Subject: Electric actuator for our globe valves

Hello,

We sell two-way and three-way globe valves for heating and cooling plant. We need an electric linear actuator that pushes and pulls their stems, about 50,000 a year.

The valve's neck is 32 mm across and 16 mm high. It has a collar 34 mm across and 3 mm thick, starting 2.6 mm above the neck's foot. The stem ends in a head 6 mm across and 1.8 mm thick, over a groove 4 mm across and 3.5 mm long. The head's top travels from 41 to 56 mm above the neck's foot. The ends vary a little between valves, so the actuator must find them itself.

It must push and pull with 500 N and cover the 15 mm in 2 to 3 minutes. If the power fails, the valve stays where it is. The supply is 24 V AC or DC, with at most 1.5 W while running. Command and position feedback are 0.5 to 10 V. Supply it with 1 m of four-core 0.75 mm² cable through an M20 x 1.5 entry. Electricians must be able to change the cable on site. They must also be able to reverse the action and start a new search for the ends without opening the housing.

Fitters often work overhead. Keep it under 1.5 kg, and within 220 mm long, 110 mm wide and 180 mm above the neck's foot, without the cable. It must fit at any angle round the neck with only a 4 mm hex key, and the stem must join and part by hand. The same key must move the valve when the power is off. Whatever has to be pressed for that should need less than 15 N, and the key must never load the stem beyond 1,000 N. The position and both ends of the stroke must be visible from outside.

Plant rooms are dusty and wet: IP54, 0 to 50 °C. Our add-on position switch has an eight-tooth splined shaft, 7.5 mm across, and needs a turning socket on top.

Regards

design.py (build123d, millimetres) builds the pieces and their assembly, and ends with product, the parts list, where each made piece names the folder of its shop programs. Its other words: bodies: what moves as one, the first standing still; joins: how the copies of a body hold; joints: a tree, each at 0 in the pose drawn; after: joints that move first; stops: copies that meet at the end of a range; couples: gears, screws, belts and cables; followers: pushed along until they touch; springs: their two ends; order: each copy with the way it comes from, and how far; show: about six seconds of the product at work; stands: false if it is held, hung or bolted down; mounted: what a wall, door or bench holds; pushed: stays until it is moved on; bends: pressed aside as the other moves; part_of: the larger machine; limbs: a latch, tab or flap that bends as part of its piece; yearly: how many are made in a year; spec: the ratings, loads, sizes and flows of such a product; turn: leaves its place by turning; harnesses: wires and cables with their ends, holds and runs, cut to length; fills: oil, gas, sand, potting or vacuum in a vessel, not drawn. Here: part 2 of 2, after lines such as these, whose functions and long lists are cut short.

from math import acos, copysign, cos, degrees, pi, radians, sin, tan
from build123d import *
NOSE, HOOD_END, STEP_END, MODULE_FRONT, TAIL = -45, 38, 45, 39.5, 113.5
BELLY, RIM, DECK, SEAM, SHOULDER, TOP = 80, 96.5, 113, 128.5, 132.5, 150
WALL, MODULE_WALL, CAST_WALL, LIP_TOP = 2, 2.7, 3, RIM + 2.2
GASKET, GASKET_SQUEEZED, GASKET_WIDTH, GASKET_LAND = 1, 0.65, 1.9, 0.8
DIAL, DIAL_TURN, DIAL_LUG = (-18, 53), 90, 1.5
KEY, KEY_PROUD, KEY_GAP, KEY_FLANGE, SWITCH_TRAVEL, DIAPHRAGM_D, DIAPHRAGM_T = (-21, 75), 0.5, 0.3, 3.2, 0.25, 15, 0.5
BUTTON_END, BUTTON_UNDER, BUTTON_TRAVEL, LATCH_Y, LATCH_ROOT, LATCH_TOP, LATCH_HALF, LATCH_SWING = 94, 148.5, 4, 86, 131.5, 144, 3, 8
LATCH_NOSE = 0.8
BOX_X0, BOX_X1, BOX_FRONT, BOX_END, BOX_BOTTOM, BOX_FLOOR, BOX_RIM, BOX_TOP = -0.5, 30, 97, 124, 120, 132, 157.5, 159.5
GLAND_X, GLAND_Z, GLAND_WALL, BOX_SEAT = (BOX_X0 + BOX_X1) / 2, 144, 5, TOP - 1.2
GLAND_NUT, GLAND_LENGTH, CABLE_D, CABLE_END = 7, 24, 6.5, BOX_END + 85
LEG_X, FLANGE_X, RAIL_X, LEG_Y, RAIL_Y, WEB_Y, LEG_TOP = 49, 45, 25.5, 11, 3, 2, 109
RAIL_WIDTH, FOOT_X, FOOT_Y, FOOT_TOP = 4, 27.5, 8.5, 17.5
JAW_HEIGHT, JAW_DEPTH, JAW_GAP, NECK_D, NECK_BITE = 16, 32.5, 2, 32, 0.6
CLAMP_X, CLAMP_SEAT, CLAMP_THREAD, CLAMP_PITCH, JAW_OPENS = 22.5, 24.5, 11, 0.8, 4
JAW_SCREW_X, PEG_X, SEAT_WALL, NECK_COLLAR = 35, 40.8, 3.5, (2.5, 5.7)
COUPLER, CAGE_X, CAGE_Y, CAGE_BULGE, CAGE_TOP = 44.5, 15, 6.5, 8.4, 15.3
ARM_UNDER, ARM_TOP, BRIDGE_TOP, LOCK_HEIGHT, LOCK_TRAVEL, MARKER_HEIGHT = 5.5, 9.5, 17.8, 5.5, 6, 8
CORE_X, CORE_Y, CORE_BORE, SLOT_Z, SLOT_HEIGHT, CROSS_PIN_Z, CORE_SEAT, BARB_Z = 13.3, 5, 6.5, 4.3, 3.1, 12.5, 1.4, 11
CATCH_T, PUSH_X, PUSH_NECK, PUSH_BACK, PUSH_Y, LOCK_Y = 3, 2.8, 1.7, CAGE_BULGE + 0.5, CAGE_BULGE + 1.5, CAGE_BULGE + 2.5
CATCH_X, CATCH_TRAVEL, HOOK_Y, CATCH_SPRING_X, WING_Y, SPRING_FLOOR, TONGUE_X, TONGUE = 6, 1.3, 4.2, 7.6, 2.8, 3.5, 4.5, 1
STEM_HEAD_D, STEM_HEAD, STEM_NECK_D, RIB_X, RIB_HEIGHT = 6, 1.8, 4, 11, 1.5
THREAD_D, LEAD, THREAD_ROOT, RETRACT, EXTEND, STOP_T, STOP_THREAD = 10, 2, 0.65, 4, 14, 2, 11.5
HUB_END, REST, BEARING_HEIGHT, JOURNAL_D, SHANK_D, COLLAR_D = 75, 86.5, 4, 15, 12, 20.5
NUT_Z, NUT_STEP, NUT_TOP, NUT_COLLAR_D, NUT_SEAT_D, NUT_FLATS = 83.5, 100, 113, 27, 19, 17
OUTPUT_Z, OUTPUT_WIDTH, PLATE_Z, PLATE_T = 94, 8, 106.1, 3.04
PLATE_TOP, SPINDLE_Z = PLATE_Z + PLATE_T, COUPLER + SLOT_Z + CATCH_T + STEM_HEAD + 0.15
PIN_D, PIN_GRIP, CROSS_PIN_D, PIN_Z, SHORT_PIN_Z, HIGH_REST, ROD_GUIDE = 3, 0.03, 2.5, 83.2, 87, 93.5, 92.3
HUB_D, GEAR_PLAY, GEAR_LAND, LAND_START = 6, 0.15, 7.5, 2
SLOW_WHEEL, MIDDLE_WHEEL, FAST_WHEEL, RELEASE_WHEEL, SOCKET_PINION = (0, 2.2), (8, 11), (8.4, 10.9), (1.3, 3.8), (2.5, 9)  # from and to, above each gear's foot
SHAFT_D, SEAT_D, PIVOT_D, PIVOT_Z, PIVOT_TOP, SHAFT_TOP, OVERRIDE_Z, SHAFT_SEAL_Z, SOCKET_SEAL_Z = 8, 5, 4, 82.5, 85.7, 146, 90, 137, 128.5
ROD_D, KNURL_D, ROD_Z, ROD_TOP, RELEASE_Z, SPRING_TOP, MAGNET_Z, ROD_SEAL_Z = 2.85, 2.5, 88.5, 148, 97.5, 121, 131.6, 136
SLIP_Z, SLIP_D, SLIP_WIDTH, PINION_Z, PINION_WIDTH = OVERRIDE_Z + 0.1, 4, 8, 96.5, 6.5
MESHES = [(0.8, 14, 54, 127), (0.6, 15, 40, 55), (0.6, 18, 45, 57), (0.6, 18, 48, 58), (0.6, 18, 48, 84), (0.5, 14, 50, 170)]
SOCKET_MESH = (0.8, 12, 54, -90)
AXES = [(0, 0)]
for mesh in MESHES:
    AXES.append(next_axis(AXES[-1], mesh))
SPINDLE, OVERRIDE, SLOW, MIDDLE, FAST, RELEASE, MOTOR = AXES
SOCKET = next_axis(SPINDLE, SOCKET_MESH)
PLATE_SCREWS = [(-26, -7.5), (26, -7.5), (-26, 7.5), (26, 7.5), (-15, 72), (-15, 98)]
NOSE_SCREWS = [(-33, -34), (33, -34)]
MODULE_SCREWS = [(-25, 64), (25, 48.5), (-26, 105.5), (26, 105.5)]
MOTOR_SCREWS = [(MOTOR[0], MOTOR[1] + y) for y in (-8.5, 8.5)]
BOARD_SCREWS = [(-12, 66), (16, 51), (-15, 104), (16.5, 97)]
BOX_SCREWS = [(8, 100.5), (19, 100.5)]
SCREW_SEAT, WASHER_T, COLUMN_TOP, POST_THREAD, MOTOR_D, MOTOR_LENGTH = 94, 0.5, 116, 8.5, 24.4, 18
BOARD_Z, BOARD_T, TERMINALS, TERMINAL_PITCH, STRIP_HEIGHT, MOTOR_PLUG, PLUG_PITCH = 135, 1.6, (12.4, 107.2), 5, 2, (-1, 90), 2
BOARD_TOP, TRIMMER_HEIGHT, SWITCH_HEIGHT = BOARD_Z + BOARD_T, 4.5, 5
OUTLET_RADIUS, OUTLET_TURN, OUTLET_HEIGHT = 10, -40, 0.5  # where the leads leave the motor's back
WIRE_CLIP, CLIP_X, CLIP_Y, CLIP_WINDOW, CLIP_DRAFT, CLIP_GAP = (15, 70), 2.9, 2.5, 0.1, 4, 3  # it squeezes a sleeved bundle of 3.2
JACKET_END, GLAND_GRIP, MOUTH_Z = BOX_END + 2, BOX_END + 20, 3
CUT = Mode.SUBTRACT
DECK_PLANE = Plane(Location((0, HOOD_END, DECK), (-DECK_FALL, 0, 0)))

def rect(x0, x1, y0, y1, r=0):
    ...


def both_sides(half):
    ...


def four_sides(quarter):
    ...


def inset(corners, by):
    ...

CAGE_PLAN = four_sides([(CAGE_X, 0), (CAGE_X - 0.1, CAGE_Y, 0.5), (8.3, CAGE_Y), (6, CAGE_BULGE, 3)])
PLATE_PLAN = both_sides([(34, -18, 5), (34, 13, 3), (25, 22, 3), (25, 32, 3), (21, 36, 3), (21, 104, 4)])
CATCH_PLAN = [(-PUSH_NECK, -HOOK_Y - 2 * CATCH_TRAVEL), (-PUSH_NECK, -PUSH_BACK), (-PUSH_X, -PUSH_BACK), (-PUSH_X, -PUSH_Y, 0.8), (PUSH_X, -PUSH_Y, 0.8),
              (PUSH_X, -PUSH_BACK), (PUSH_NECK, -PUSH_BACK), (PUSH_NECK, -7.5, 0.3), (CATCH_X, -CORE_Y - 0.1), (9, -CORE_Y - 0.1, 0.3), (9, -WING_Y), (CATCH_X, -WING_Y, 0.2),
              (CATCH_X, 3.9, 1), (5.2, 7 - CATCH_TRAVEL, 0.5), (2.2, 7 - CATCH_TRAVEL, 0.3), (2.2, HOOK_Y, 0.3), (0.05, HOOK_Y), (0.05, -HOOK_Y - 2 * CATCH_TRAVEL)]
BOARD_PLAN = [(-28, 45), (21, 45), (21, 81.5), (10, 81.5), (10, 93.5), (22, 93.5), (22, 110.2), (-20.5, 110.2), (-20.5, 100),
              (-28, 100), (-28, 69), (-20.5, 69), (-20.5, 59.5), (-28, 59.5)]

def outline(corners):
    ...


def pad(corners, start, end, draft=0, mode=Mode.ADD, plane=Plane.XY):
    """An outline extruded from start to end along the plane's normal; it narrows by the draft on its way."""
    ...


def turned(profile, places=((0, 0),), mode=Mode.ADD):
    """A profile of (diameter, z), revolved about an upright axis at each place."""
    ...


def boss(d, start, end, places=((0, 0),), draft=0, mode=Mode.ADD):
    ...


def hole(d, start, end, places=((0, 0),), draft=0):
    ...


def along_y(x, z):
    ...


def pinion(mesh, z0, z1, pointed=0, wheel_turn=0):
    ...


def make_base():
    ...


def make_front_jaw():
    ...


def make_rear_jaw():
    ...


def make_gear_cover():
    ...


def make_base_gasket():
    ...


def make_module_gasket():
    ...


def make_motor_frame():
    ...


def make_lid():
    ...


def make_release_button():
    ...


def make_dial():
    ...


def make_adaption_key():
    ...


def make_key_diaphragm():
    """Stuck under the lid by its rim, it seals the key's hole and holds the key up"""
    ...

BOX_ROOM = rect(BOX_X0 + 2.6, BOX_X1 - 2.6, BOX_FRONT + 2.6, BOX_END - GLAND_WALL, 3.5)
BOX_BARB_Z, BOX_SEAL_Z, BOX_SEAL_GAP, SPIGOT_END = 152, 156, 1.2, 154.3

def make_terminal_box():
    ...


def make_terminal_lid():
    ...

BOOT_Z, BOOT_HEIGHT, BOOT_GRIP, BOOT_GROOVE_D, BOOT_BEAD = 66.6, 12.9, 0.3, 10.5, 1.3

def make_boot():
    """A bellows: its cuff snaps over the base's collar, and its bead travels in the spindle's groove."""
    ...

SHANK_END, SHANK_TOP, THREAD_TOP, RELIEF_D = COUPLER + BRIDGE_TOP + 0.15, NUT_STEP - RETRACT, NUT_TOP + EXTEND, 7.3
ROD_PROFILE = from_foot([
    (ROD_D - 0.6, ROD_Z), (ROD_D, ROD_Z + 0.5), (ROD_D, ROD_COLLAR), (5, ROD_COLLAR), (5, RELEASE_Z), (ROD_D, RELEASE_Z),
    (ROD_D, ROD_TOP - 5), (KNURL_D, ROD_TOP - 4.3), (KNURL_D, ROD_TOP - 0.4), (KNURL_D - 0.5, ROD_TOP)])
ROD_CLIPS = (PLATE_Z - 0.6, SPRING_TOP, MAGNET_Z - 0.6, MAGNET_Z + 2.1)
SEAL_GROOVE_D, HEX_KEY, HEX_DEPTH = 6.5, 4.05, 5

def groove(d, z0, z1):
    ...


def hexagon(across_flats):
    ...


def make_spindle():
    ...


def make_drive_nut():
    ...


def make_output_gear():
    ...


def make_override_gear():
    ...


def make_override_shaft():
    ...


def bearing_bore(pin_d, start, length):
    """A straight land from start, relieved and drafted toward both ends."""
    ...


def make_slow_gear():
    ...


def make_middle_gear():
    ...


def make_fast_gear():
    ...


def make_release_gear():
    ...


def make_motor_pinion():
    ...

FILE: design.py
def make_accessory_socket():
    top, seal = SHOULDER - 0.2 - HIGH_REST, SOCKET_SEAL_Z - HIGH_REST
    with BuildPart() as part:
        pinion(SOCKET_MESH, *SOCKET_PINION, wheel_turn=MESHES[0][3] - SOCKET_MESH[3])
        boss(HUB_D, 0, SOCKET_PINION[0], draft=-2)
        turned([(13, SOCKET_PINION[1]), (12.2, seal), (10, seal), (10, seal + 2), (9.9, top)])
        bearing_bore(PIN_D, 3.5, 10)
        turned([(5.7, 11.5), (6.4, top)], mode=CUT)
        spline = [((3.9 if k % 4 < 2 else 3.3) * cos(k * pi / 16), (3.9 if k % 4 < 2 else 3.3) * sin(k * pi / 16)) for k in range(32)]
        pad(spline, top, top - 6, 0.5, CUT)
    return part.part


def make_release_rod():
    with BuildPart() as part:
        turned(ROD_PROFILE)  # the knurl for the button is drawn plain
        for z in ROD_CLIPS:
            groove(2.3, z - ROD_Z, z + 0.65 - ROD_Z)  # DIN 6799
    return part.part


PLATE_HOLES = [(JOURNAL_D, [SPINDLE]), (SHAFT_D, [OVERRIDE]), (7.1, [MOTOR]), (PIN_D + 0.1, [SLOW, MIDDLE, FAST]), (PIN_D + 0.05, [RELEASE]), (3.4, PLATE_SCREWS + MOTOR_SCREWS)]


def make_bearing_plate():
    with BuildPart() as part:
        pad(PLATE_PLAN, 0, PLATE_T)
        for d, places in PLATE_HOLES:
            hole(d, 0, PLATE_T, places)
    return part.part


def make_control_board():
    with BuildPart() as part:
        pad([(x, y, 1) for x, y in BOARD_PLAN], 0, BOARD_T)
        hole(2.5, 0, BOARD_T, BOARD_SCREWS)
    return part.part


def ring(outer, inner, height):
    with BuildPart() as part:
        boss(outer, 0, height)
        hole(inner, 0, height)
    return part.part


RELEASE_SPRING = {"wire": 0.5, "outer": 5, "active_coils": 8, "free_length": 17, "fitted_length": SPRING_TOP - PLATE_TOP}
CATCH_SPRING = {"wire": 0.35, "outer": 2.7, "active_coils": 8, "free_length": 7.8, "fitted_length": WING_Y + SPRING_FLOOR}


def coil(spring):
    return ring(spring["outer"], spring["outer"] - 2 * spring["wire"], spring["fitted_length"])


def make_release_spring():
    return coil(RELEASE_SPRING)


def make_catch_spring():
    return coil(CATCH_SPRING)


# Coupler, for a stem with a head of 6 x 1.8 over a groove of 4 x 3.5
TUNNEL, BRIDGE_SLOTS_X = both_sides([(18.2, ARM_UNDER), (17.6, CAGE_TOP)]), (12.5, 16)


def make_bridge():
    deck = BRIDGE_TOP - 0.5
    with BuildPart() as part:
        pad(rect(-22.3, 22.3, -7, 7, 1), ARM_UNDER, deck, 0.5)
        fillet(part.faces().sort_by(Axis.Z)[-1].edges(), 0.7)
        pad(rect(-30, 30, -7, 7, 2), ARM_UNDER, ARM_TOP, 0.5)
        pad(TUNNEL, -8, 8, 0, CUT, Plane.XZ)
        turned([(19, CAGE_TOP), (19, deck), (16, deck), (15.5, BRIDGE_TOP)])
        hole(CORE_BORE + 0.2, CAGE_TOP, BRIDGE_TOP)
        with PolarLocations(0, 2):
            pad(rect(RAIL_X - 0.4, 32, -RAIL_Y - 0.25, RAIL_Y + 0.25), ARM_UNDER, ARM_TOP, -0.5, CUT)  # forks on the rails keep the spindle from turning
            pad(rect(19, 22, -2, 2), ARM_UNDER, ARM_UNDER - 2.5, 5)
            for x in BRIDGE_SLOTS_X:
                pad(rect(x - 0.7, x + 0.7, -3.5, 3.5), deck, deck - 0.7, 3, CUT)
            pad(rect(-RIB_X, RIB_X, CORE_Y + 0.1, CAGE_Y), CAGE_TOP, CAGE_TOP - RIB_HEIGHT)  # ribs key it to the core
    return part.part


def core_compact():
    end = CORE_X - 0.7
    with BuildPart() as part:
        pad(both_sides([(end, 0.2, 0.5), (end, CORE_SEAT + 0.1, 0.25), (CORE_X, CORE_SEAT + 0.1), (CORE_X, BARB_Z), (end, BARB_Z, 0.25), (end, CAGE_TOP, 0.5)]),
            -CORE_Y, CORE_Y, plane=Plane.XZ)
        pad(rect(-CATCH_X - 0.1, CATCH_X + 0.1, -CORE_Y, CORE_Y), SLOT_Z, SLOT_Z + SLOT_HEIGHT, mode=CUT)
        with PolarLocations(0, 2):  # a pocket for each spring, and a groove for each catch's tongue
            pad(rect(CATCH_X, 9.2, -CORE_Y, SPRING_FLOOR), SLOT_Z, SLOT_Z + SLOT_HEIGHT, mode=CUT)
            pad(rect(TONGUE_X - 0.1, CATCH_X + 0.1, -CORE_Y, CORE_Y), SLOT_Z, SLOT_Z + SLOT_HEIGHT + TONGUE, mode=CUT)
    return part.part


def make_coupler_core():
    with BuildPart() as part:
        add(core_compact())
        hole(CROSS_PIN_D, -CORE_Y, CORE_Y, [along_y(0, CROSS_PIN_Z)])
        hole(CORE_BORE, 0, CAGE_TOP)
    return part.part


def make_stem_catch():
    """The two lie side by side, and hook under opposite sides of the stem's head until their buttons are pinched."""
    bore, ramp = STEM_HEAD_D + 0.3, 2.1
    with BuildPart() as part:
        pad(CATCH_PLAN, 0, CATCH_T)
        pad(rect(TONGUE_X, CATCH_X, 0.3 - CORE_Y, SPRING_FLOOR, 0.4), CATCH_T, CATCH_T + TONGUE)  # guides it in the core
        turned([(bore + 2 * ramp * tan(radians(30)), 0), (bore, ramp), (bore, CATCH_T)], [(0, -CATCH_TRAVEL)], CUT)  # the head pushes the hook aside
        hole(STEM_NECK_D + 0.2, 0, CATCH_T)
    return part.part


CAGE_INSIDE = [(6.8, CORE_Y + 0.1), (5.6, 6.97)]


def cage_room():
    with BuildPart() as part:
        pad(four_sides([(CORE_X + 0.1, CORE_Y + 0.1), *CAGE_INSIDE]), CORE_SEAT, CAGE_TOP, -0.5)
    return part.part


def cage_mouth():
    """The opening between the four ledges on which the core sits, and a slot under each barb"""
    with BuildPart() as part:
        pad(four_sides([(CORE_X - 0.5, CORE_Y + 0.1), *CAGE_INSIDE]), CORE_SEAT, 0, -0.5)
        with PolarLocations(0, 2):
            pad(rect(CORE_X - 3, CORE_X + 0.2, -3, 3), BARB_Z, 0, -0.5)
    return part.part


def make_coupler_cage():
    with BuildPart() as part:
        pad(CAGE_PLAN, 0, CAGE_TOP)
        add([cage_room(), cage_mouth()], mode=CUT)
        for window in (rect(-4.3, 4.3, 3.6, CAGE_TOP + 2, 0.6), rect(-2, 2, 1.2, 2.5), rect(-10.8, -8.8, 1.5, 10.5), rect(8.8, 10.8, 1.5, 10.5),
                       rect(-RIB_X - 0.3, RIB_X + 0.3, CAGE_TOP - RIB_HEIGHT - 0.2, CAGE_TOP + 2)):
            pad(window, -10, 10, 0, CUT, Plane.XZ)
        stop = CAGE_TOP - LOCK_HEIGHT - LOCK_TRAVEL
        with PolarLocations(0, 2):  # barbs hold it on the core, and stop the lock
            pad([(CORE_X - 0.4, BARB_Z), (CORE_X + 0.3, BARB_Z), (CORE_X + 0.3, BARB_Z + 2.5), (CORE_X - 0.4, BARB_Z + 0.6)], -3, 3, plane=Plane.XZ)
            pad([(CAGE_X - 0.2, stop - 2.5), (CAGE_X + 0.6, stop - 0.6), (CAGE_X + 0.6, stop), (CAGE_X - 0.2, stop)], -2, 2, plane=Plane.XZ)
    return part.part


def make_coupler_lock():
    """Slid down, it covers both buttons and holds their heads in T-slots, so that neither catch can open."""
    with BuildPart() as part:
        pad(inset(CAGE_PLAN, -1.7), 0, LOCK_HEIGHT, 0.5)
        pad(four_sides([(6.5, PUSH_BACK), (4, LOCK_Y, 1)]), 0, LOCK_HEIGHT, 0.5)
        pad([c[:2] for c in inset(CAGE_PLAN, -0.25)], 0, LOCK_HEIGHT, 0.5, CUT)
        with GridLocations(25, 2 * CAGE_Y + 0.5, 2, 2):
            pad(rect(-0.8, 0.8, -0.4, 0.4), LOCK_HEIGHT, 0, 0.5)  # pads spring on the cage and hold the lock where it is put
        with PolarLocations(0, 2):
            pad(rect(-4, 4, PUSH_BACK - 1.2, PUSH_Y), LOCK_HEIGHT, 0, 0.5)
            pad(both_sides([(PUSH_NECK + 0.25, CAGE_Y), (PUSH_NECK + 0.25, PUSH_BACK - 0.2), (PUSH_X + 0.25, PUSH_BACK - 0.2), (PUSH_X + 0.25, PUSH_Y + 0.2, 0.8)]),
                0, LOCK_HEIGHT, 0.5, CUT)
            for k in range(4):
                pad(rect(-3, 3, 0.4 + 1.3 * k, 1.2 + 1.3 * k), LOCK_Y - 0.2, LOCK_Y + 0.3, plane=Plane.XZ)  # grip ribs
    return part.part


def make_marker():
    """A clip whose pads reach behind the rail and spring on the leg's web."""
    grip, behind = WEB_Y - 0.25, RAIL_WIDTH + 0.2
    half = [(RAIL_Y + 1.7, -1.8, 0.5), (RAIL_Y + 1.7, 11, 0.3), (RAIL_Y + 0.2, 11), (RAIL_Y + 0.2, behind + 3.6), (grip, behind + 1.4), (grip, behind + 0.3),
            (RAIL_Y + 0.2, behind), (RAIL_Y + 0.2, -0.2)]
    with BuildPart() as part:
        pad(both_sides(half), 0, MARKER_HEIGHT, 0.5)
    return part.part


# Bought parts
def make_screw(d, length, head_d, head_height, key=0, point=0):
    with BuildPart() as part:
        tip = [(0.2 * d, -length), (d, 0.8 * d - length)] if point else [(0.76 * d, -length), (d, 0.12 * d - length)]
        turned([*tip, (d, 0), (head_d, 0), (head_d, head_height, 0.1 * d if key else 0.5 * head_height)])
        for recess in [hexagon(key)] if key else [rect(-d / 2, d / 2, -d / 8, d / 8), rect(-d / 8, d / 8, -d / 2, d / 2)]:
            pad(recess, head_height, 0.45 * head_height, mode=CUT)
    return part.part


def make_guide_bush():
    with BuildPart() as part:
        turned([(18, -1.5), (18, 0), (JOURNAL_D + 0.04, 0), (JOURNAL_D + 0.04, 6), (JOURNAL_D - 0.6, 6.5)])
        hole(SHANK_D, -1.5, 6.5)
    return part.part


def make_dowel(d, length):
    with BuildPart() as part:
        turned([(0.8 * d, 0), (d, 0.1 * d), (d, length - 0.1 * d), (0.8 * d, length)])
    return part.part


def make_spring_pin():
    with BuildPart() as part:
        add(make_dowel(CROSS_PIN_D + 0.02, 2 * CORE_Y))
        hole(1.5, 0, 2 * CORE_Y)
        pad(rect(0, CROSS_PIN_D, -0.1, 0.1), 0, 2 * CORE_Y, mode=CUT)
    return part.part


def make_clip(groove_d, outer, thickness):
    with BuildPart() as part:
        add(ring(outer, groove_d, thickness))
        pad(rect(0, outer, -0.42 * groove_d, 0.42 * groove_d), 0, thickness, mode=CUT)
    return part.part


def make_tolerance_ring():
    """It slips when a key pushes the stem with 600 to 800 N."""
    with BuildPart() as part:
        add(ring(SEAT_D + 0.04, SLIP_D - 0.04, SLIP_WIDTH))
        pad(rect(0, SEAT_D, -0.2, 0.2), 0, SLIP_WIDTH, mode=CUT)
    return part.part


def make_o_ring(bore, cord):
    with BuildPart() as part:
        Torus((bore + cord) / 2, cord / 2)
    return part.part


def make_box_seal():
    with BuildPart() as part:
        path = outline(inset(BOX_ROOM, BOX_SEAL_GAP / 2)).outer_wire()
        with BuildSketch(Plane(path @ 0, z_dir=path % 0)):
            Circle(1.5 / 2)
        sweep(path=path)
    return part.part


def make_motor():
    with BuildPart() as part:
        turned([(7, -2), (7, 0), (MOTOR_D, 0), (MOTOR_D, MOTOR_LENGTH, 1)])
        with PolarLocations(OUTLET_RADIUS, 1, OUTLET_TURN):  # grommet of the five leads
            pad(rect(-1, 1, -3.2, 3.2, 0.9), MOTOR_LENGTH - 1, MOTOR_LENGTH + OUTLET_HEIGHT)
        hole(2.05, -2, 10)
        hole(3, 0, 4.5, [(x - MOTOR[0], y - MOTOR[1]) for x, y in MOTOR_SCREWS])
    return part.part


def make_motor_shaft():
    with BuildPart() as part:
        boss(2, -12, 10)
        pad(rect(0.7, 2, -2, 2), -12, -6, mode=CUT)
    return part.part


def make_gland():
    """Its insert seals and grips the cable's jacket. The thread ends flush with the box's wall, in a flared mouth for the cores"""
    with BuildPart() as part:
        pad(hexagon(24), GLAND_NUT, GLAND_LENGTH)
        turned([(26.5, GLAND_NUT), (26.5, 17), (17, GLAND_LENGTH)], mode=Mode.INTERSECT)
        turned([(20, -GLAND_WALL), (20, 0), (23, 0), (23, 2.5), (19.5, 2.5), (19.5, GLAND_NUT)])
        turned([(16.5, -GLAND_WALL), (14, 2 - GLAND_WALL), (14, GLAND_NUT), (CABLE_D, GLAND_NUT), (CABLE_D, GLAND_LENGTH)], mode=CUT)
    return part.part


POLES = [(k - 1.5) * TERMINAL_PITCH for k in range(4)]


def make_pin_strip():
    with BuildPart() as part:
        pad(rect(-9.5, 9.5, -1.5, 1.5), 0, STRIP_HEIGHT)
        boss(1.1, STRIP_HEIGHT, STRIP_HEIGHT + 2.5, [(x, 0) for x in POLES])
    return part.part


def make_terminal_block():
    """It pulls off its pin strip and out through the box's mouth, to be wired in the hand."""
    with BuildPart() as part:
        pad([(-4, 0), (5, 0), (5, 7), (2.8, 11), (-2.8, 11), (-4, 7)], -2 * TERMINAL_PITCH, 2 * TERMINAL_PITCH, plane=Plane.YZ)
        hole(3.6, 11, 9, [(x, 0) for x in POLES])
        hole(1.06, 0, 2.5, [(x, 0) for x in POLES])
        hole(2.8, 5, 1, [along_y(x, MOUTH_Z) for x in POLES])  # the mouths without the clamps behind them
    return part.part


def make_control_body(side, height, bore):
    with BuildPart() as part:
        pad(rect(-side / 2, side / 2, -side / 2, side / 2, 0.5), 0, height)
        hole(bore, 1, height)
    return part.part


def make_trimmer_rotor():
    with BuildPart() as part:
        boss(5, 1, TRIMMER_HEIGHT)
        pad(rect(-1.5, 1.5, -0.55, 0.55), 1.5, TRIMMER_HEIGHT, mode=CUT)
    return part.part


def make_switch_plunger():
    with BuildPart() as part:
        boss(3.4, 1 + SWITCH_TRAVEL, SWITCH_HEIGHT)
    return part.part


def at(place, z, turn=(0, 0, 0)):
    return Location((*place, z), turn)


UPWARD, FORWARD, BACKWARD, HALF_TURN = (180, 0, 0), (90, 0, 0), (-90, 0, 0), (0, 0, 180)
CATCH_Z = COUPLER + SLOT_Z + SLOT_HEIGHT / 2

if __name__ == "__main__":
    marker, catch, module_gasket, large_seal = make_marker(), make_stem_catch(), make_module_gasket(), make_o_ring(10, 1.5)
    short_screw = make_screw(5, 12, 8.5, 5, key=4)
    race, needles = ring(28, JOURNAL_D + 0.1, 1), ring(28, JOURNAL_D, BEARING_HEIGHT - 1)
    assembly = Compound(children=[
        Location() * make_base(),  # Base-1
        at((0, NECK_BITE), 0) * make_front_jaw(),  # Front jaw-1
        at(SPINDLE, 0, HALF_TURN) * make_rear_jaw(),  # Rear jaw-1
        *[at((x, NECK_BITE - CLAMP_SEAT), JAW_HEIGHT / 2, FORWARD) * make_screw(5, 35, 8.5, 5, key=4) for x in (-CLAMP_X, CLAMP_X)],  # Clamp screw
        *[at((x, FOOT_Y + CAST_WALL), JAW_HEIGHT / 2, BACKWARD) * short_screw for x in (-JAW_SCREW_X, JAW_SCREW_X)],  # Jaw screw, thread lock
        at(SPINDLE, HUB_END) * make_guide_bush(),  # Guide bush-1
        at(SPINDLE, BOOT_Z) * make_boot(),  # Boot-1
        at(SPINDLE, SPINDLE_Z) * make_spindle(),  # Spindle-1
        at(SPINDLE, THREAD_TOP) * ring(15, 5.3, STOP_T),  # Stop washer-1
        at(SPINDLE, THREAD_TOP + STOP_T) * short_screw,  # Stop screw, thread lock-1
        at(SPINDLE, NUT_Z) * make_drive_nut(),  # Drive nut-1
        at(SPINDLE, OUTPUT_Z) * make_output_gear(),  # Output gear-1
        *[at(SPINDLE, z) * race for z in (REST, OUTPUT_Z + OUTPUT_WIDTH + BEARING_HEIGHT - 1)],  # Thrust race
        *[at(SPINDLE, z) * needles for z in (REST + 1, OUTPUT_Z + OUTPUT_WIDTH)],  # Thrust bearing
        at(OVERRIDE, PIVOT_Z) * make_override_shaft(),  # Override shaft-1
        at(OVERRIDE, OVERRIDE_Z - 0.6, HALF_TURN) * make_clip(3.2, 7, 0.6),  # Gear clip-1
        at(OVERRIDE, OVERRIDE_Z) * make_override_gear(),  # Override gear-1
        at(OVERRIDE, SLIP_Z) * make_tolerance_ring(),  # Tolerance ring-1
        at(OVERRIDE, SHAFT_SEAL_Z) * make_o_ring(SEAL_GROOVE_D, 1.5),  # Shaft seal-1
        *[at(place, PIN_Z) * make_dowel(PIN_D, 26) for place in (SLOW, MIDDLE, FAST)],  # Gear pin
        at(SLOW, REST) * make_slow_gear(),  # Slow gear-1
        at(MIDDLE, REST) * make_middle_gear(),  # Middle gear-1
        at(FAST, HIGH_REST) * make_fast_gear(),  # Fast gear-1
        at(RELEASE, RELEASE_Z) * make_release_gear(),  # Release gear-1
        at(RELEASE, ROD_Z) * make_release_rod(),  # Release rod-1
        *[at(RELEASE, z, HALF_TURN) * make_clip(2.3, 6, 0.6) for z in ROD_CLIPS],  # Rod clip
        at(RELEASE, PLATE_TOP) * make_release_spring(),  # Release spring-1
        at(RELEASE, ROD_SEAL_Z + 1.1) * make_o_ring(2.8, 1.5),  # Rod seal-1
        Location() * make_release_button(),  # Release button-1
        at(RELEASE, MAGNET_Z) * ring(6, 3, 2),  # Magnet-1
        at(SOCKET, SHORT_PIN_Z) * make_dowel(PIN_D, 16),  # Socket pin-1
        at(SOCKET, HIGH_REST) * make_accessory_socket(),  # Accessory socket-1
        at(SOCKET, SOCKET_SEAL_Z + 1) * large_seal,  # Large seal-1
        at(SPINDLE, PLATE_Z) * make_bearing_plate(),  # Bearing plate-1
        *[at(place, PLATE_TOP) * make_screw(3, 10, 5.5, 3, key=2.5) for place in PLATE_SCREWS],  # Plate screw
        at(MOTOR, PLATE_TOP) * make_motor(),  # Motor-1
        at(MOTOR, PLATE_TOP) * make_motor_shaft(),  # Motor shaft-1
        at(MOTOR, PINION_Z) * make_motor_pinion(),  # Motor pinion-1
        *[at(place, PLATE_Z, UPWARD) * make_screw(3, 6, 5.5, 3, key=2.5) for place in MOTOR_SCREWS],  # Motor screw, thread lock
        at(SPINDLE, RIM) * make_base_gasket(),  # Base gasket-1
        Location() * make_gear_cover(),  # Gear cover-1
        DECK_PLANE.location * Pos(0, -HOOD_END, -GASKET_SQUEEZED) * module_gasket,  # Module gasket-1
        Location() * make_motor_frame(),  # Motor frame-1
        at(SPINDLE, SEAM - GASKET_SQUEEZED) * module_gasket,  # Module gasket-2
        Location() * make_lid(),  # Lid-1
        *[at(place, SCREW_SEAT - WASHER_T) * ring(7, 3.2, WASHER_T) for place in NOSE_SCREWS + MODULE_SCREWS],  # Sealing washer
        *[at(place, SCREW_SEAT - WASHER_T, UPWARD) * make_screw(2.9, 32, 5.5, 2.4, point=True) for place in NOSE_SCREWS],  # Nose screw
        *[at(place, SCREW_SEAT - WASHER_T, UPWARD) * make_screw(2.9, 45, 5.5, 2.4, point=True) for place in MODULE_SCREWS],  # Module screw
        at(SPINDLE, BOARD_Z) * make_control_board(),  # Control board-1
        *[at(place, BOARD_TOP) * make_screw(2.2, 6.5, 4.2, 1.8, point=True) for place in BOARD_SCREWS],  # Small screw
        *[at(place, BOX_SEAT - WALL, UPWARD) * make_screw(2.2, 6.5, 4.2, 1.8, point=True) for place in BOX_SCREWS],  # Small screw
        at(TERMINALS, BOARD_TOP) * make_pin_strip(),  # Pin strip-1
        at(TERMINALS, BOARD_TOP + STRIP_HEIGHT) * make_terminal_block(),  # Terminal block-1
        at(DIAL, BOARD_TOP) * make_control_body(9.8, TRIMMER_HEIGHT, 5),  # Trimmer-1
        at(DIAL, BOARD_TOP) * make_trimmer_rotor(),  # Trimmer rotor-1
        at(DIAL, BOARD_TOP + TRIMMER_HEIGHT) * make_dial(),  # Dial-1
        at(DIAL, TOP - WALL - 1) * large_seal,  # Large seal-2
        at(KEY, BOARD_TOP) * make_control_body(6, 3.5, 3.5),  # Switch-1
        at(KEY, BOARD_TOP) * make_switch_plunger(),  # Switch plunger-1
        at(KEY, TOP) * make_adaption_key(),  # Adaption key-1
        at(KEY, TOP - KEY_FLANGE - DIAPHRAGM_T) * make_key_diaphragm(),  # Key diaphragm-1
        Location() * make_terminal_box(),  # Terminal box-1
        Location() * make_terminal_lid(),  # Terminal lid-1
        at(SPINDLE, BOX_SEAL_Z) * make_box_seal(),  # Box seal-1
        at((GLAND_X, BOX_END), GLAND_Z, BACKWARD) * make_gland(),  # Cable gland-1
        at(SPINDLE, COUPLER) * make_bridge(),  # Bridge-1
        at(SPINDLE, COUPLER) * make_coupler_cage(),  # Coupler cage-1
        at(SPINDLE, COUPLER) * make_coupler_core(),  # Coupler core-1
        at((0, CORE_Y), COUPLER + CROSS_PIN_Z, FORWARD) * make_spring_pin(),  # Cross pin-1
        *[Rot(Z=turn) * at(SPINDLE, COUPLER + SLOT_Z) * catch for turn in (0, 180)],  # Stem catch
        *[Rot(Z=turn) * at((CATCH_SPRING_X, SPRING_FLOOR), CATCH_Z, FORWARD) * make_catch_spring() for turn in (0, 180)],  # Catch spring
        at(SPINDLE, COUPLER + CAGE_TOP - LOCK_HEIGHT) * make_coupler_lock(),  # Coupler lock-1
        at((-RAIL_X, 0), COUPLER + ARM_TOP, (0, 0, 90)) * marker,  # Blue marker-1
        at((-RAIL_X, 0), COUPLER + ARM_UNDER - MARKER_HEIGHT, (0, 0, 90)) * marker,  # Red marker-1
    ])

ORANGE, GREY, BLACK, CAST = "#ee7226 plastic", "#8f989e plastic", "#202022 plastic", "aluminium"
MADE = {
    "Base": ("aluminium A380", CAST), "Front jaw": ("aluminium A380", CAST), "Rear jaw": ("aluminium A380", CAST),
    "Gear cover": ("PC-ABS V0", ORANGE), "Motor frame": ("PC-ABS V0", GREY), "Lid": ("PC-ABS V0", ORANGE),
    "Terminal box": ("PC-ABS V0", BLACK), "Terminal lid": ("PC-ABS V0", BLACK), "Release button": ("acetal (POM)", BLACK),
    "Dial": ("acetal (POM)", BLACK), "Adaption key": ("PC", "clear"), "Boot": ("rubber EPDM", "black rubber"),
    "Base gasket": ("foam", "black rubber"), "Module gasket": ("foam", "black rubber"), "Key diaphragm": ("TPU", "clear"),
    "Spindle": ("stainless steel 303", "stainless steel"), "Drive nut": ("brass C360", "brass"),
    "Output gear": ("sintered steel", "steel"), "Override gear": ("sintered steel", "steel"),
    "Override shaft": ("cold-heading steel C10C", "zinc steel"), "Release rod": ("stainless steel 304", "stainless steel"),
    "Slow gear": ("acetal (POM)", "white plastic"), "Middle gear": ("acetal (POM)", "white plastic"), "Fast gear": ("acetal (POM)", "white plastic"),
    "Release gear": ("acetal (POM)", "white plastic"), "Motor pinion": ("acetal (POM)", "white plastic"), "Accessory socket": ("acetal (POM)", BLACK),
    "Bearing plate": ("structural steel S355", "zinc steel"), "Control board": ("FR4", "green"),
    "Release spring": ("spring steel", "steel"), "Catch spring": ("stainless steel 304", "stainless steel"),
    "Bridge": ("PA6-GF30", GREY), "Coupler core": ("sintered steel", "zinc steel"), "Stem catch": ("stainless steel 420", "stainless steel"),
    "Coupler cage": ("PA6", GREY), "Coupler lock": ("acetal (POM)", BLACK),
}
MOTOR_UNIT = "brushless DC motor 2418 with driver and pulse output, 12 V 1 W, 2.5 mNm at 2000 rpm, with five sleeved leads AWG26 and plug JST PHR-5"
THRUST_UNIT = "needle thrust bearing AXK 1528 with two AS washers, 15 x 28 x 4"
TRIMMER_UNIT, SWITCH_UNIT = "trimmer potentiometer 9 mm 10k with slotted rotor", "tactile switch 6 x 6 x 5, 1.6 N"
BOUGHT = {
    "Clamp screw": "ISO4762 M5x35", "Plate screw": "ISO4762 M3x10", "Motor screw, thread lock": "ISO4762 M3x6",
    "Jaw screw, thread lock": "ISO4762 M5x12", "Stop screw, thread lock": "ISO4762 M5x12",
    "Nose screw": "TAPPING 2.9x32", "Module screw": "TAPPING 2.9x45", "Small screw": "TAPPING 2.2x6.5", "Sealing washer": "NYLON M3",
    "Gear pin": "ISO2338 3x26", "Socket pin": "ISO2338 3x16", "Gear clip": "DIN6799 3.2", "Rod clip": "DIN6799 2.3",
    "Shaft seal": "ORING 6.5x1.5", "Rod seal": "ORING 2.8x1.5", "Large seal": "ORING 10x1.5",
}
pieces = {name: {"folder": name.lower().replace(" ", "_"), "material": material, "finish": finish} for name, (material, finish) in MADE.items()}
pieces |= {name: {"bought": size} for name, size in BOUGHT.items()}
pieces |= {
    "Blue marker": {"folder": "marker", "material": "acetal (POM)", "finish": "#123c96 plastic", "flexible": True},
    "Red marker": {"folder": "marker", "material": "acetal (POM)", "finish": "#c4202c plastic", "flexible": True},
    "Guide bush": {"bought": "oil-filled sintered bronze bush 12 x 15 x 8, flange 18 x 1.5", "material": "sintered bronze", "finish": "bronze"},
    "Stop washer": {"bought": "heavy washer DIN 7349, 5.3 x 15 x 2", "material": "steel C45", "finish": "zinc steel"},
    "Tolerance ring": {"bought": "tolerance ring for a bore of 5, 8 wide, slips at 0.18 Nm", "material": "stainless spring steel 301", "finish": "stainless steel", "grams": 0.2},
    "Cross pin": {"bought": "slotted spring pin ISO 8752, 2.5 x 10", "material": "stainless spring steel 301", "finish": "stainless steel"},
    "Magnet": {"bought": "NdFeB ring magnet 6 x 3 x 2, axial, nickel-plated", "finish": "steel", "grams": 0.3},
    "Box seal": {"bought": "O-ring 22.5 x 1.5, stretched into the lid's groove", "material": "rubber EPDM", "finish": "black rubber"},
    "Thrust race": {"bought": THRUST_UNIT, "material": "bearing steel 100Cr6", "finish": "steel"},
    "Thrust bearing": {"bought": THRUST_UNIT, "material": "bearing steel 100Cr6", "finish": "steel"},
    "Motor": {"bought": MOTOR_UNIT, "finish": "zinc steel", "grams": 30, "threads": [
        {"male": False, "d": 3, "pitch": 0.5, "from": [0, y - MOTOR[1], 0], "to": [0, y - MOTOR[1], 4.5]} for x, y in MOTOR_SCREWS]},
    "Motor shaft": {"bought": MOTOR_UNIT, "finish": "steel", "grams": 0.5},
    "Terminal block": {"bought": "pluggable screw terminal block, 4 poles, pitch 5, to 2.5 mm2", "finish": "green plastic", "grams": 5},
    "Pin strip": {"bought": "pin strip for a pluggable terminal block, 4 poles, pitch 5", "finish": BLACK, "grams": 0.6},
    "Trimmer": {"bought": TRIMMER_UNIT, "finish": BLACK, "grams": 0.5}, "Trimmer rotor": {"bought": TRIMMER_UNIT, "finish": "white plastic", "grams": 0.1},
    "Switch": {"bought": SWITCH_UNIT, "finish": "steel", "grams": 0.3}, "Switch plunger": {"bought": SWITCH_UNIT, "finish": BLACK, "grams": 0.1},
    "Cable gland": {"bought": "cable gland M20 x 1.5 with short thread, cap nut and sealing ring, for cable of 5 to 9", "material": "PA6", "finish": BLACK, "grams": 9,
                    "threads": [{"male": True, "d": 20, "pitch": 1.5, "from": [0, 0, 0], "to": [0, 0, -GLAND_WALL]}]},
}
pieces["Coupler lock"]["flexible"] = pieces["Tolerance ring"]["flexible"] = True
pieces["Clamp screw"]["finish"] = "zinc steel"

X, Y, Z, FRONT, BELOW = [1, 0, 0], [0, 1, 0], [0, 0, 1], [0, -1, 0], [0, 0, -1]
TRAIN = [("nut", "Output gear-1"), ("override", "Override gear-1"), ("slow", "Slow gear-1"), ("middle", "Middle gear-1"),
         ("fast", "Fast gear-1"), ("sliding", "Release gear-1"), ("motor", "Motor pinion-1")]
LOOSENED = {name: 360 * JAW_OPENS / CLAMP_PITCH for name in ("left screw", "right screw")}
MOTOR_DEGREES_A_MM = -360 / LEAD
for mesh in MESHES:
    MOTOR_DEGREES_A_MM *= -mesh[2] / mesh[1]


def copies(name, last, first=1):
    return [f"{name}-{k}" for k in range(first, last + 1)]


def joint(name, kind, place, z, on="frame", axis=Z, **more):
    return {"name": name, "type": kind, "on": on, "moves": name, "at": [*place, z], "axis": axis, **more}


def put(*names, way=Z, travel=70, **more):
    return {"put": list(names), "from": way, "travel": travel, **more}


def on_cable(y):
    return [GLAND_X, y, GLAND_Z]


def wires(table, size, start, end):
    return [[net, f"{start}.{pin}", f"{end}.{pin}", f"{size} {colour}", amps] for pin, (net, colour, amps) in enumerate(table, 1)]


# Net, colour and amps, from pin 1 on
MOTOR_WIRES = [("+12V", "red", 0.1), ("RETURN", "black", 0.1), ("PWM", "blue", 0.001), ("DIR", "white", 0.001), ("PULSE", "yellow", 0.001)]
CABLE_CORES = [("GND", "black", 0.1), ("SUPPLY", "red", 0.1), ("Y", "white", 0.0001), ("U", "orange", 0.0005)]
OUTLET_WAY = Vector(X).rotate(Axis.Z, OUTLET_TURN)
OUTLET = Vector(*MOTOR, PLATE_TOP + MOTOR_LENGTH + OUTLET_HEIGHT) + OUTLET_WAY * OUTLET_RADIUS
SERVICE_LOOP = [[x, y, (SEAM + BOARD_Z) / 2 - 1] for x, y in ((13, 58), (5, 54), (-3, 59), (-3, 68))]

# The motor comes with its leads, sleeve and JST PH plug. Their loop lets the board be plugged while it is held up,
# and then lies between shelf and board, clear of the posts and the release rod
motor_leads = {
    "name": "Motor leads", "after": "Motor frame-1",
    "ends": {"motor": {"on": "Motor-1", "by": "lead", "at": [*OUTLET], "out": Z, "row": [*OUTLET_WAY.rotate(Axis.Z, 90)], "pitch": 1},
             "board": {"board": "Control board-1", "ref": "J2"}},
    "holds": {"clip": {"by": "Motor frame-1", "at": [*WIRE_CLIP, SEAM + CLIP_GAP / 2], "along": FRONT}},
    "runs": [{"via": ["motor", 19, "clip", 56, *SERVICE_LOOP, "board"], "cover": "sleeve"}],
    "wires": wires(MOTOR_WIRES, "AWG26", "motor", "board"),
}
# The cable is pushed through the open gland and out of the box's mouth. Its cores, in ferrules without collars (DIN 46228-1, 0.75 x 6), are screwed
# into the terminal block in the hand; the cable is drawn back, the block plugged on its pin strip, and the cap nut tightened on the jacket.
connecting_cable = {
    "name": "Connecting cable", "after": "Cable gland-1",
    "ends": {"terminals": {"board": "Control board-1", "ref": "J1", "on": "Terminal block-1", "drawn": "Terminal block-1", "by": "ferrule", "fitted_in_place": True},
             "jacket": {"by": "strip", "at": on_cable(JACKET_END), "along": Y, "pitch": 0},
             "site": {"by": "open", "at": on_cable(CABLE_END), "out": FRONT}},  # 1 m to the plant's 24 V supply and controller, drawn short
    "holds": {"gland": {"by": "Cable gland-1", "at": on_cable(GLAND_GRIP), "along": Y, "after": "Terminal block-1"}},
    "runs": [["terminals", 14.5, "jacket"], ["jacket", GLAND_GRIP - JACKET_END, "gland", CABLE_END - GLAND_GRIP, "site"]],
    "wires": wires(CABLE_CORES, "0.75 mm2", "terminals", "jacket"),
    "cables": [{"kind": "4x0.75 PVC cable", "d": CABLE_D, "from": "jacket", "to": "site",
                "cores": [[net, str(pin), str(pin), colour, amps] for pin, (net, colour, amps) in enumerate(CABLE_CORES, 1)]}],
}

product = {
    "name": "Linear globe valve actuator",
    "yearly": 50000,
    "pieces": pieces,
    "bodies": {
        "frame": ["Base-1"],
        "stroke": ["Spindle-1", "Stop washer-1", "Stop screw, thread lock-1", "Bridge-1", "Coupler core-1", "Cross pin-1", "Coupler cage-1", *copies("Catch spring", 2)],
        "nut": ["Drive nut-1", "Output gear-1", *copies("Thrust bearing", 2)],
        "override": ["Override shaft-1", "Override gear-1", "Tolerance ring-1", "Gear clip-1", "Shaft seal-1"],
        "slow": ["Slow gear-1"], "middle": ["Middle gear-1"], "fast": ["Fast gear-1"], "sliding": ["Release gear-1"],
        "motor": ["Motor shaft-1", "Motor pinion-1"], "socket": ["Accessory socket-1"],
        "release": ["Release rod-1", "Release button-1", "Magnet-1", *copies("Rod clip", 4)],
        "dial": ["Dial-1", "Trimmer rotor-1"], "key": ["Adaption key-1"], "plunger": ["Switch plunger-1"],
        "front catch": ["Stem catch-1"], "rear catch": ["Stem catch-2"], "lock": ["Coupler lock-1"],
        "blue marker": ["Blue marker-1"], "red marker": ["Red marker-1"],
        "jaw": ["Front jaw-1"], "left screw": ["Clamp screw-1"], "right screw": ["Clamp screw-2"],
    },
    "joins": [
        *[[name, "Base-1", "press"] for name in ["Guide bush-1", "Socket pin-1", *copies("Gear pin", 3)]],
        *[["Tolerance ring-1", name, "press"] for name in ("Override shaft-1", "Override gear-1")],
        ["Motor pinion-1", "Motor shaft-1", "press"], ["Release button-1", "Release rod-1", "press"], ["Terminal block-1", "Pin strip-1", "press"],
        *[["Cross pin-1", name, "press"] for name in ("Spindle-1", "Coupler core-1")],
        ["Key diaphragm-1", "Lid-1", "glue"], ["Terminal box-1", "Lid-1", "glue"],
        ["Coupler cage-1", "Coupler core-1", "snap"], ["Terminal lid-1", "Terminal box-1", "snap"], ["Boot-1", "Base-1", "snap"],
        *[[name, "Control board-1", "solder"] for name in ("Pin strip-1", "Trimmer-1", "Switch-1")],
    ],
    "joints": [
        joint("motor", "hinge", MOTOR, PLATE_TOP, range=[RETRACT * MOTOR_DEGREES_A_MM, -EXTEND * MOTOR_DEGREES_A_MM]),
        joint("release", "slide", RELEASE, PLATE_Z, range=[-BUTTON_TRAVEL, 0]),
        joint("sliding", "hinge", RELEASE, RELEASE_Z, on="release"),
        *[joint(name, "hinge", place, OUTPUT_Z) for (name, gear), place in zip(TRAIN[:5], AXES)],
        joint("socket", "hinge", SOCKET, OUTPUT_Z),
        joint("stroke", "slide", SPINDLE, BELLY, range=[-EXTEND, RETRACT]),
        joint("dial", "hinge", DIAL, TOP, range=[0, DIAL_TURN], holds_by=["Large seal-2", "Dial-1"]),
        joint("key", "slide", KEY, TOP, range=[-KEY_GAP - SWITCH_TRAVEL, 0]),
        joint("plunger", "slide", KEY, BOARD_TOP, range=[-SWITCH_TRAVEL, 0]),
        *[joint(name, "screw", (x, 0), JAW_HEIGHT / 2, axis=FRONT, pitch=CLAMP_PITCH, range=[0, 360 * CLAMP_THREAD / CLAMP_PITCH], comes_out=True)
          for name, x in zip(LOOSENED, (-CLAMP_X, CLAMP_X))],
        joint("jaw", "slide", SPINDLE, JAW_HEIGHT / 2, axis=FRONT, range=[0, JAW_OPENS], after=LOOSENED),  # with the screws out it comes right off
        joint("front catch", "slide", SPINDLE, CATCH_Z, "stroke", Y, range=[0, CATCH_TRAVEL]),
        joint("rear catch", "slide", SPINDLE, CATCH_Z, "stroke", FRONT, range=[0, CATCH_TRAVEL]),
        joint("lock", "slide", SPINDLE, CATCH_Z, "stroke", range=[-LOCK_TRAVEL, 0], holds_by=["Coupler lock-1", "Coupler cage-1"]),
        joint("blue marker", "slide", (-RAIL_X, 0), COUPLER + ARM_TOP, range=[0, BELLY - 4.5 - COUPLER - ARM_TOP - MARKER_HEIGHT], holds_by=["Blue marker-1", "Base-1"]),
        joint("red marker", "slide", (-RAIL_X, 0), COUPLER + ARM_UNDER, range=[FOOT_TOP + MARKER_HEIGHT - COUPLER - ARM_UNDER, 0], holds_by=["Red marker-1", "Base-1"]),
    ],
    "limbs": [{"name": "latch", "of": "Release button-1", "box": [[32.5, LATCH_Y - 4, LATCH_ROOT], [37, LATCH_Y + 4, LATCH_TOP + LATCH_NOSE + 0.3]],
               "at": [34.7, LATCH_Y, LATCH_ROOT], "axis": FRONT, "range": [0, LATCH_SWING], "after": {"release": -BUTTON_TRAVEL}}],
    "stops": [
        {"joint": "stroke", "at": RETRACT, "between": ["Spindle-1", "Drive nut-1"]},
        {"joint": "stroke", "at": -EXTEND, "between": ["Stop washer-1", "Drive nut-1"]},
        {"joint": "release", "at": 0, "between": ["Rod clip-1", "Bearing plate-1"]},
        {"joint": "release", "at": -BUTTON_TRAVEL, "between": ["Release rod-1", "Base-1"]},
        *[{"joint": "dial", "at": angle, "between": ["Dial-1", "Lid-1"]} for angle in (0, DIAL_TURN)],
        {"joint": "lock", "at": 0, "between": ["Coupler lock-1", "Bridge-1"]},
        {"joint": "lock", "at": -LOCK_TRAVEL, "between": ["Coupler lock-1", "Coupler cage-1"]},
        *[{"joint": name, "at": CATCH_TRAVEL, "between": [catch, "Coupler cage-1"]} for name, catch in zip(("front catch", "rear catch"), copies("Stem catch", 2))],
        {"joint": "key", "at": 0, "between": ["Adaption key-1", "Lid-1"]},
        {"joint": "jaw", "at": 0, "between": ["Front jaw-1", "Base-1"]},
        {"joint": "jaw", "at": JAW_OPENS, "between": ["Front jaw-1", "Clamp screw-1"]},
    ],
    "couples": [
        *[{"follows": slow[0], "drive": fast[0], "ratio": -mesh[1] / mesh[2], "between": [slow[1], fast[1]]}
          for slow, fast, mesh in reversed(list(zip(TRAIN, TRAIN[1:], MESHES)))],
        {"follows": "socket", "drive": "nut", "ratio": -SOCKET_MESH[2] / SOCKET_MESH[1], "between": ["Accessory socket-1", "Output gear-1"]},
        {"follows": "stroke", "drive": "nut", "ratio": -LEAD / 360, "between": ["Spindle-1", "Drive nut-1"]},
    ],
    "followers": [
        *[{"joint": f"{colour.lower()} marker", "between": [f"{colour} marker-1", "Bridge-1"], "pushed": True} for colour in ("Blue", "Red")],
        {"joint": "plunger", "between": ["Switch plunger-1", "Adaption key-1"], "toward": 1},
    ],
    "bends": [["Key diaphragm-1", "Adaption key-1"]],
    "springs": [
        {"copy": "Release spring-1", "from": ["frame", [*RELEASE, PLATE_TOP]], "to": ["release", [*RELEASE, SPRING_TOP]]},
        *[{"copy": name, "from": ["stroke", [side * CATCH_SPRING_X, side * SPRING_FLOOR, CATCH_Z]], "to": [body, [side * CATCH_SPRING_X, -side * WING_Y, CATCH_Z]]}
          for name, body, side in zip(copies("Catch spring", 2), ("front catch", "rear catch"), (1, -1))],
        {"copy": "Boot-1", "from": ["frame", [*SPINDLE, BOOT_Z + BOOT_HEIGHT]], "to": ["stroke", [*SPINDLE, BOOT_Z]]},
    ],
    "harnesses": [motor_leads, connecting_cable],
    "order": [
        {"put": ["Base-1"]},
        put("Socket pin-1", *copies("Gear pin", 3)),
        put("Guide bush-1", way=BELOW, travel=90),
        put("Boot-1", way=BELOW, travel=90),
        {"put": ["Blue marker-1"], "path": [[13, 0, 0], [0, -40, 0]]},
        {"put": ["Bridge-1"], "turn": {"at": [22, 0, COUPLER + ARM_UNDER + 2], "axis": FRONT, "angle": 45}, "path": [[-5, 0, 0], [0, -40, 0]]},
        {"put": ["Red marker-1"], "path": [[0, 0, -10], [13, 0, 0], [0, -40, 0]]},
        put("Spindle-1"),
        put("Thrust race-1", "Thrust bearing-1"),
        put("Drive nut-1", travel=46, lead=LEAD, at=[*SPINDLE, NUT_Z]),
        put("Slow gear-1"),
        {"group": "override", "steps": [{"put": ["Override shaft-1"]}, put("Tolerance ring-1", way=BELOW), put("Override gear-1", way=BELOW),
                                        put("Gear clip-1", way=X), put("Shaft seal-1")]},
        put("@override"),
        put("Output gear-1"),
        put("Thrust race-2", "Thrust bearing-2"),
        put("Accessory socket-1", "Middle gear-1"),
        {"group": "release", "steps": [{"put": ["Release rod-1"]}, put("Release gear-1"), put("Rod clip-1", way=X)]},
        put("@release"),
        put("Fast gear-1"),
        {"group": "plate", "steps": [{"put": ["Bearing plate-1"]}, put("Motor-1", "Motor shaft-1"), put("Motor pinion-1", *copies("Motor screw, thread lock", 2), way=BELOW)]},
        put("@plate"),
        put(*copies("Plate screw", 6), "Release spring-1", "Large seal-1", "Stop washer-1"),
        put("Rod clip-2", "Rod clip-3", way=X),
        put("Magnet-1", "Stop screw, thread lock-1"),
        put("Rod clip-4", way=X),
        put("Base gasket-1"),
        put("Gear cover-1"),
        put(*copies("Sealing washer", 6), way=BELOW),
        put(*copies("Nose screw", 2), way=BELOW),
        put("Module gasket-1"),
        put("Motor frame-1"),
        {"group": "board", "steps": [{"put": ["Control board-1"]}, put("Pin strip-1"), put("Trimmer-1", "Trimmer rotor-1"),
                                     put("Switch-1", "Switch plunger-1")]},
        put("@board"),
        put(*copies("Small screw", 4), "Module gasket-2", "Rod seal-1", "Dial-1"),
        put("Large seal-2"),
        {"group": "lid", "steps": [{"put": ["Lid-1"]}, put("Terminal box-1"), put(*copies("Small screw", 6, 5), "Adaption key-1", way=BELOW), put("Key diaphragm-1", way=BELOW)]},
        put("@lid"),
        put(*copies("Module screw", 4), way=BELOW),
        put("Release button-1"),
        put("Cable gland-1", way=Y),
        put("Terminal block-1"),
        {"group": "box lid", "steps": [{"put": ["Terminal lid-1"]}, put("Box seal-1", way=BELOW)]},
        put("@box lid"),
        {"group": "coupler", "steps": [{"put": ["Coupler core-1"]}, put("Catch spring-1", way=FRONT), put("Stem catch-1", way=FRONT), put("Catch spring-2", way=Y),
                                       put("Stem catch-2", way=Y), put("Coupler cage-1", way=BELOW), put("Coupler lock-1")]},
        put("@coupler", way=BELOW),
        put("Cross pin-1", way=FRONT, aside={"Coupler lock-1": [0, 0, -LOCK_TRAVEL]}),
        put("Rear jaw-1", way=Y),
        put(*copies("Jaw screw, thread lock", 2), way=Y),
        put("Front jaw-1", way=FRONT),
        put(*copies("Clamp screw", 2), way=FRONT),
    ],
    "show": [
        {"move": {"lock": -LOCK_TRAVEL}, "seconds": 0.5},
        {"move": {"key": -KEY_GAP - SWITCH_TRAVEL, "dial": DIAL_TURN}, "light": True, "seconds": 0.4},
        {"move": {"key": 0, "motor": -EXTEND * MOTOR_DEGREES_A_MM}, "seconds": 1.8, "steady": True},
        {"move": {"motor": RETRACT * MOTOR_DEGREES_A_MM}, "seconds": 2.2, "steady": True},
        {"move": {"motor": 0}, "seconds": 0.7, "steady": True},
        {"move": {"release": -BUTTON_TRAVEL}, "seconds": 0.4},
        {"move": {"latch": LATCH_SWING}, "seconds": 0.3},
    ],
    "fills": [{"in": "Base-1", "of": "synthetic gear grease", "litres": 0.005}],
    "stands": False,
    "mounted": ["Rear jaw-1"],
    "part_of": "globe valve",
    "spec": {
        "size": [98, 193, 160], "volts": 24, "watts": 1, "ip": 54, "celsius": [0, 50], "ambient": 50, "rpm": 1960,
        "mates": [["Terminal box-1", "M20x1.5"]],
        "work": [{"drive": "motor", "by": "motor", "out": "stroke", "travel": 15, "newtons": 500, "rated": 2.5}],
        "loads": [{"on": "Coupler core-1", "newtons": 500, "way": Z}, {"on": "Coupler core-1", "newtons": 500, "way": BELOW}],
    },
}
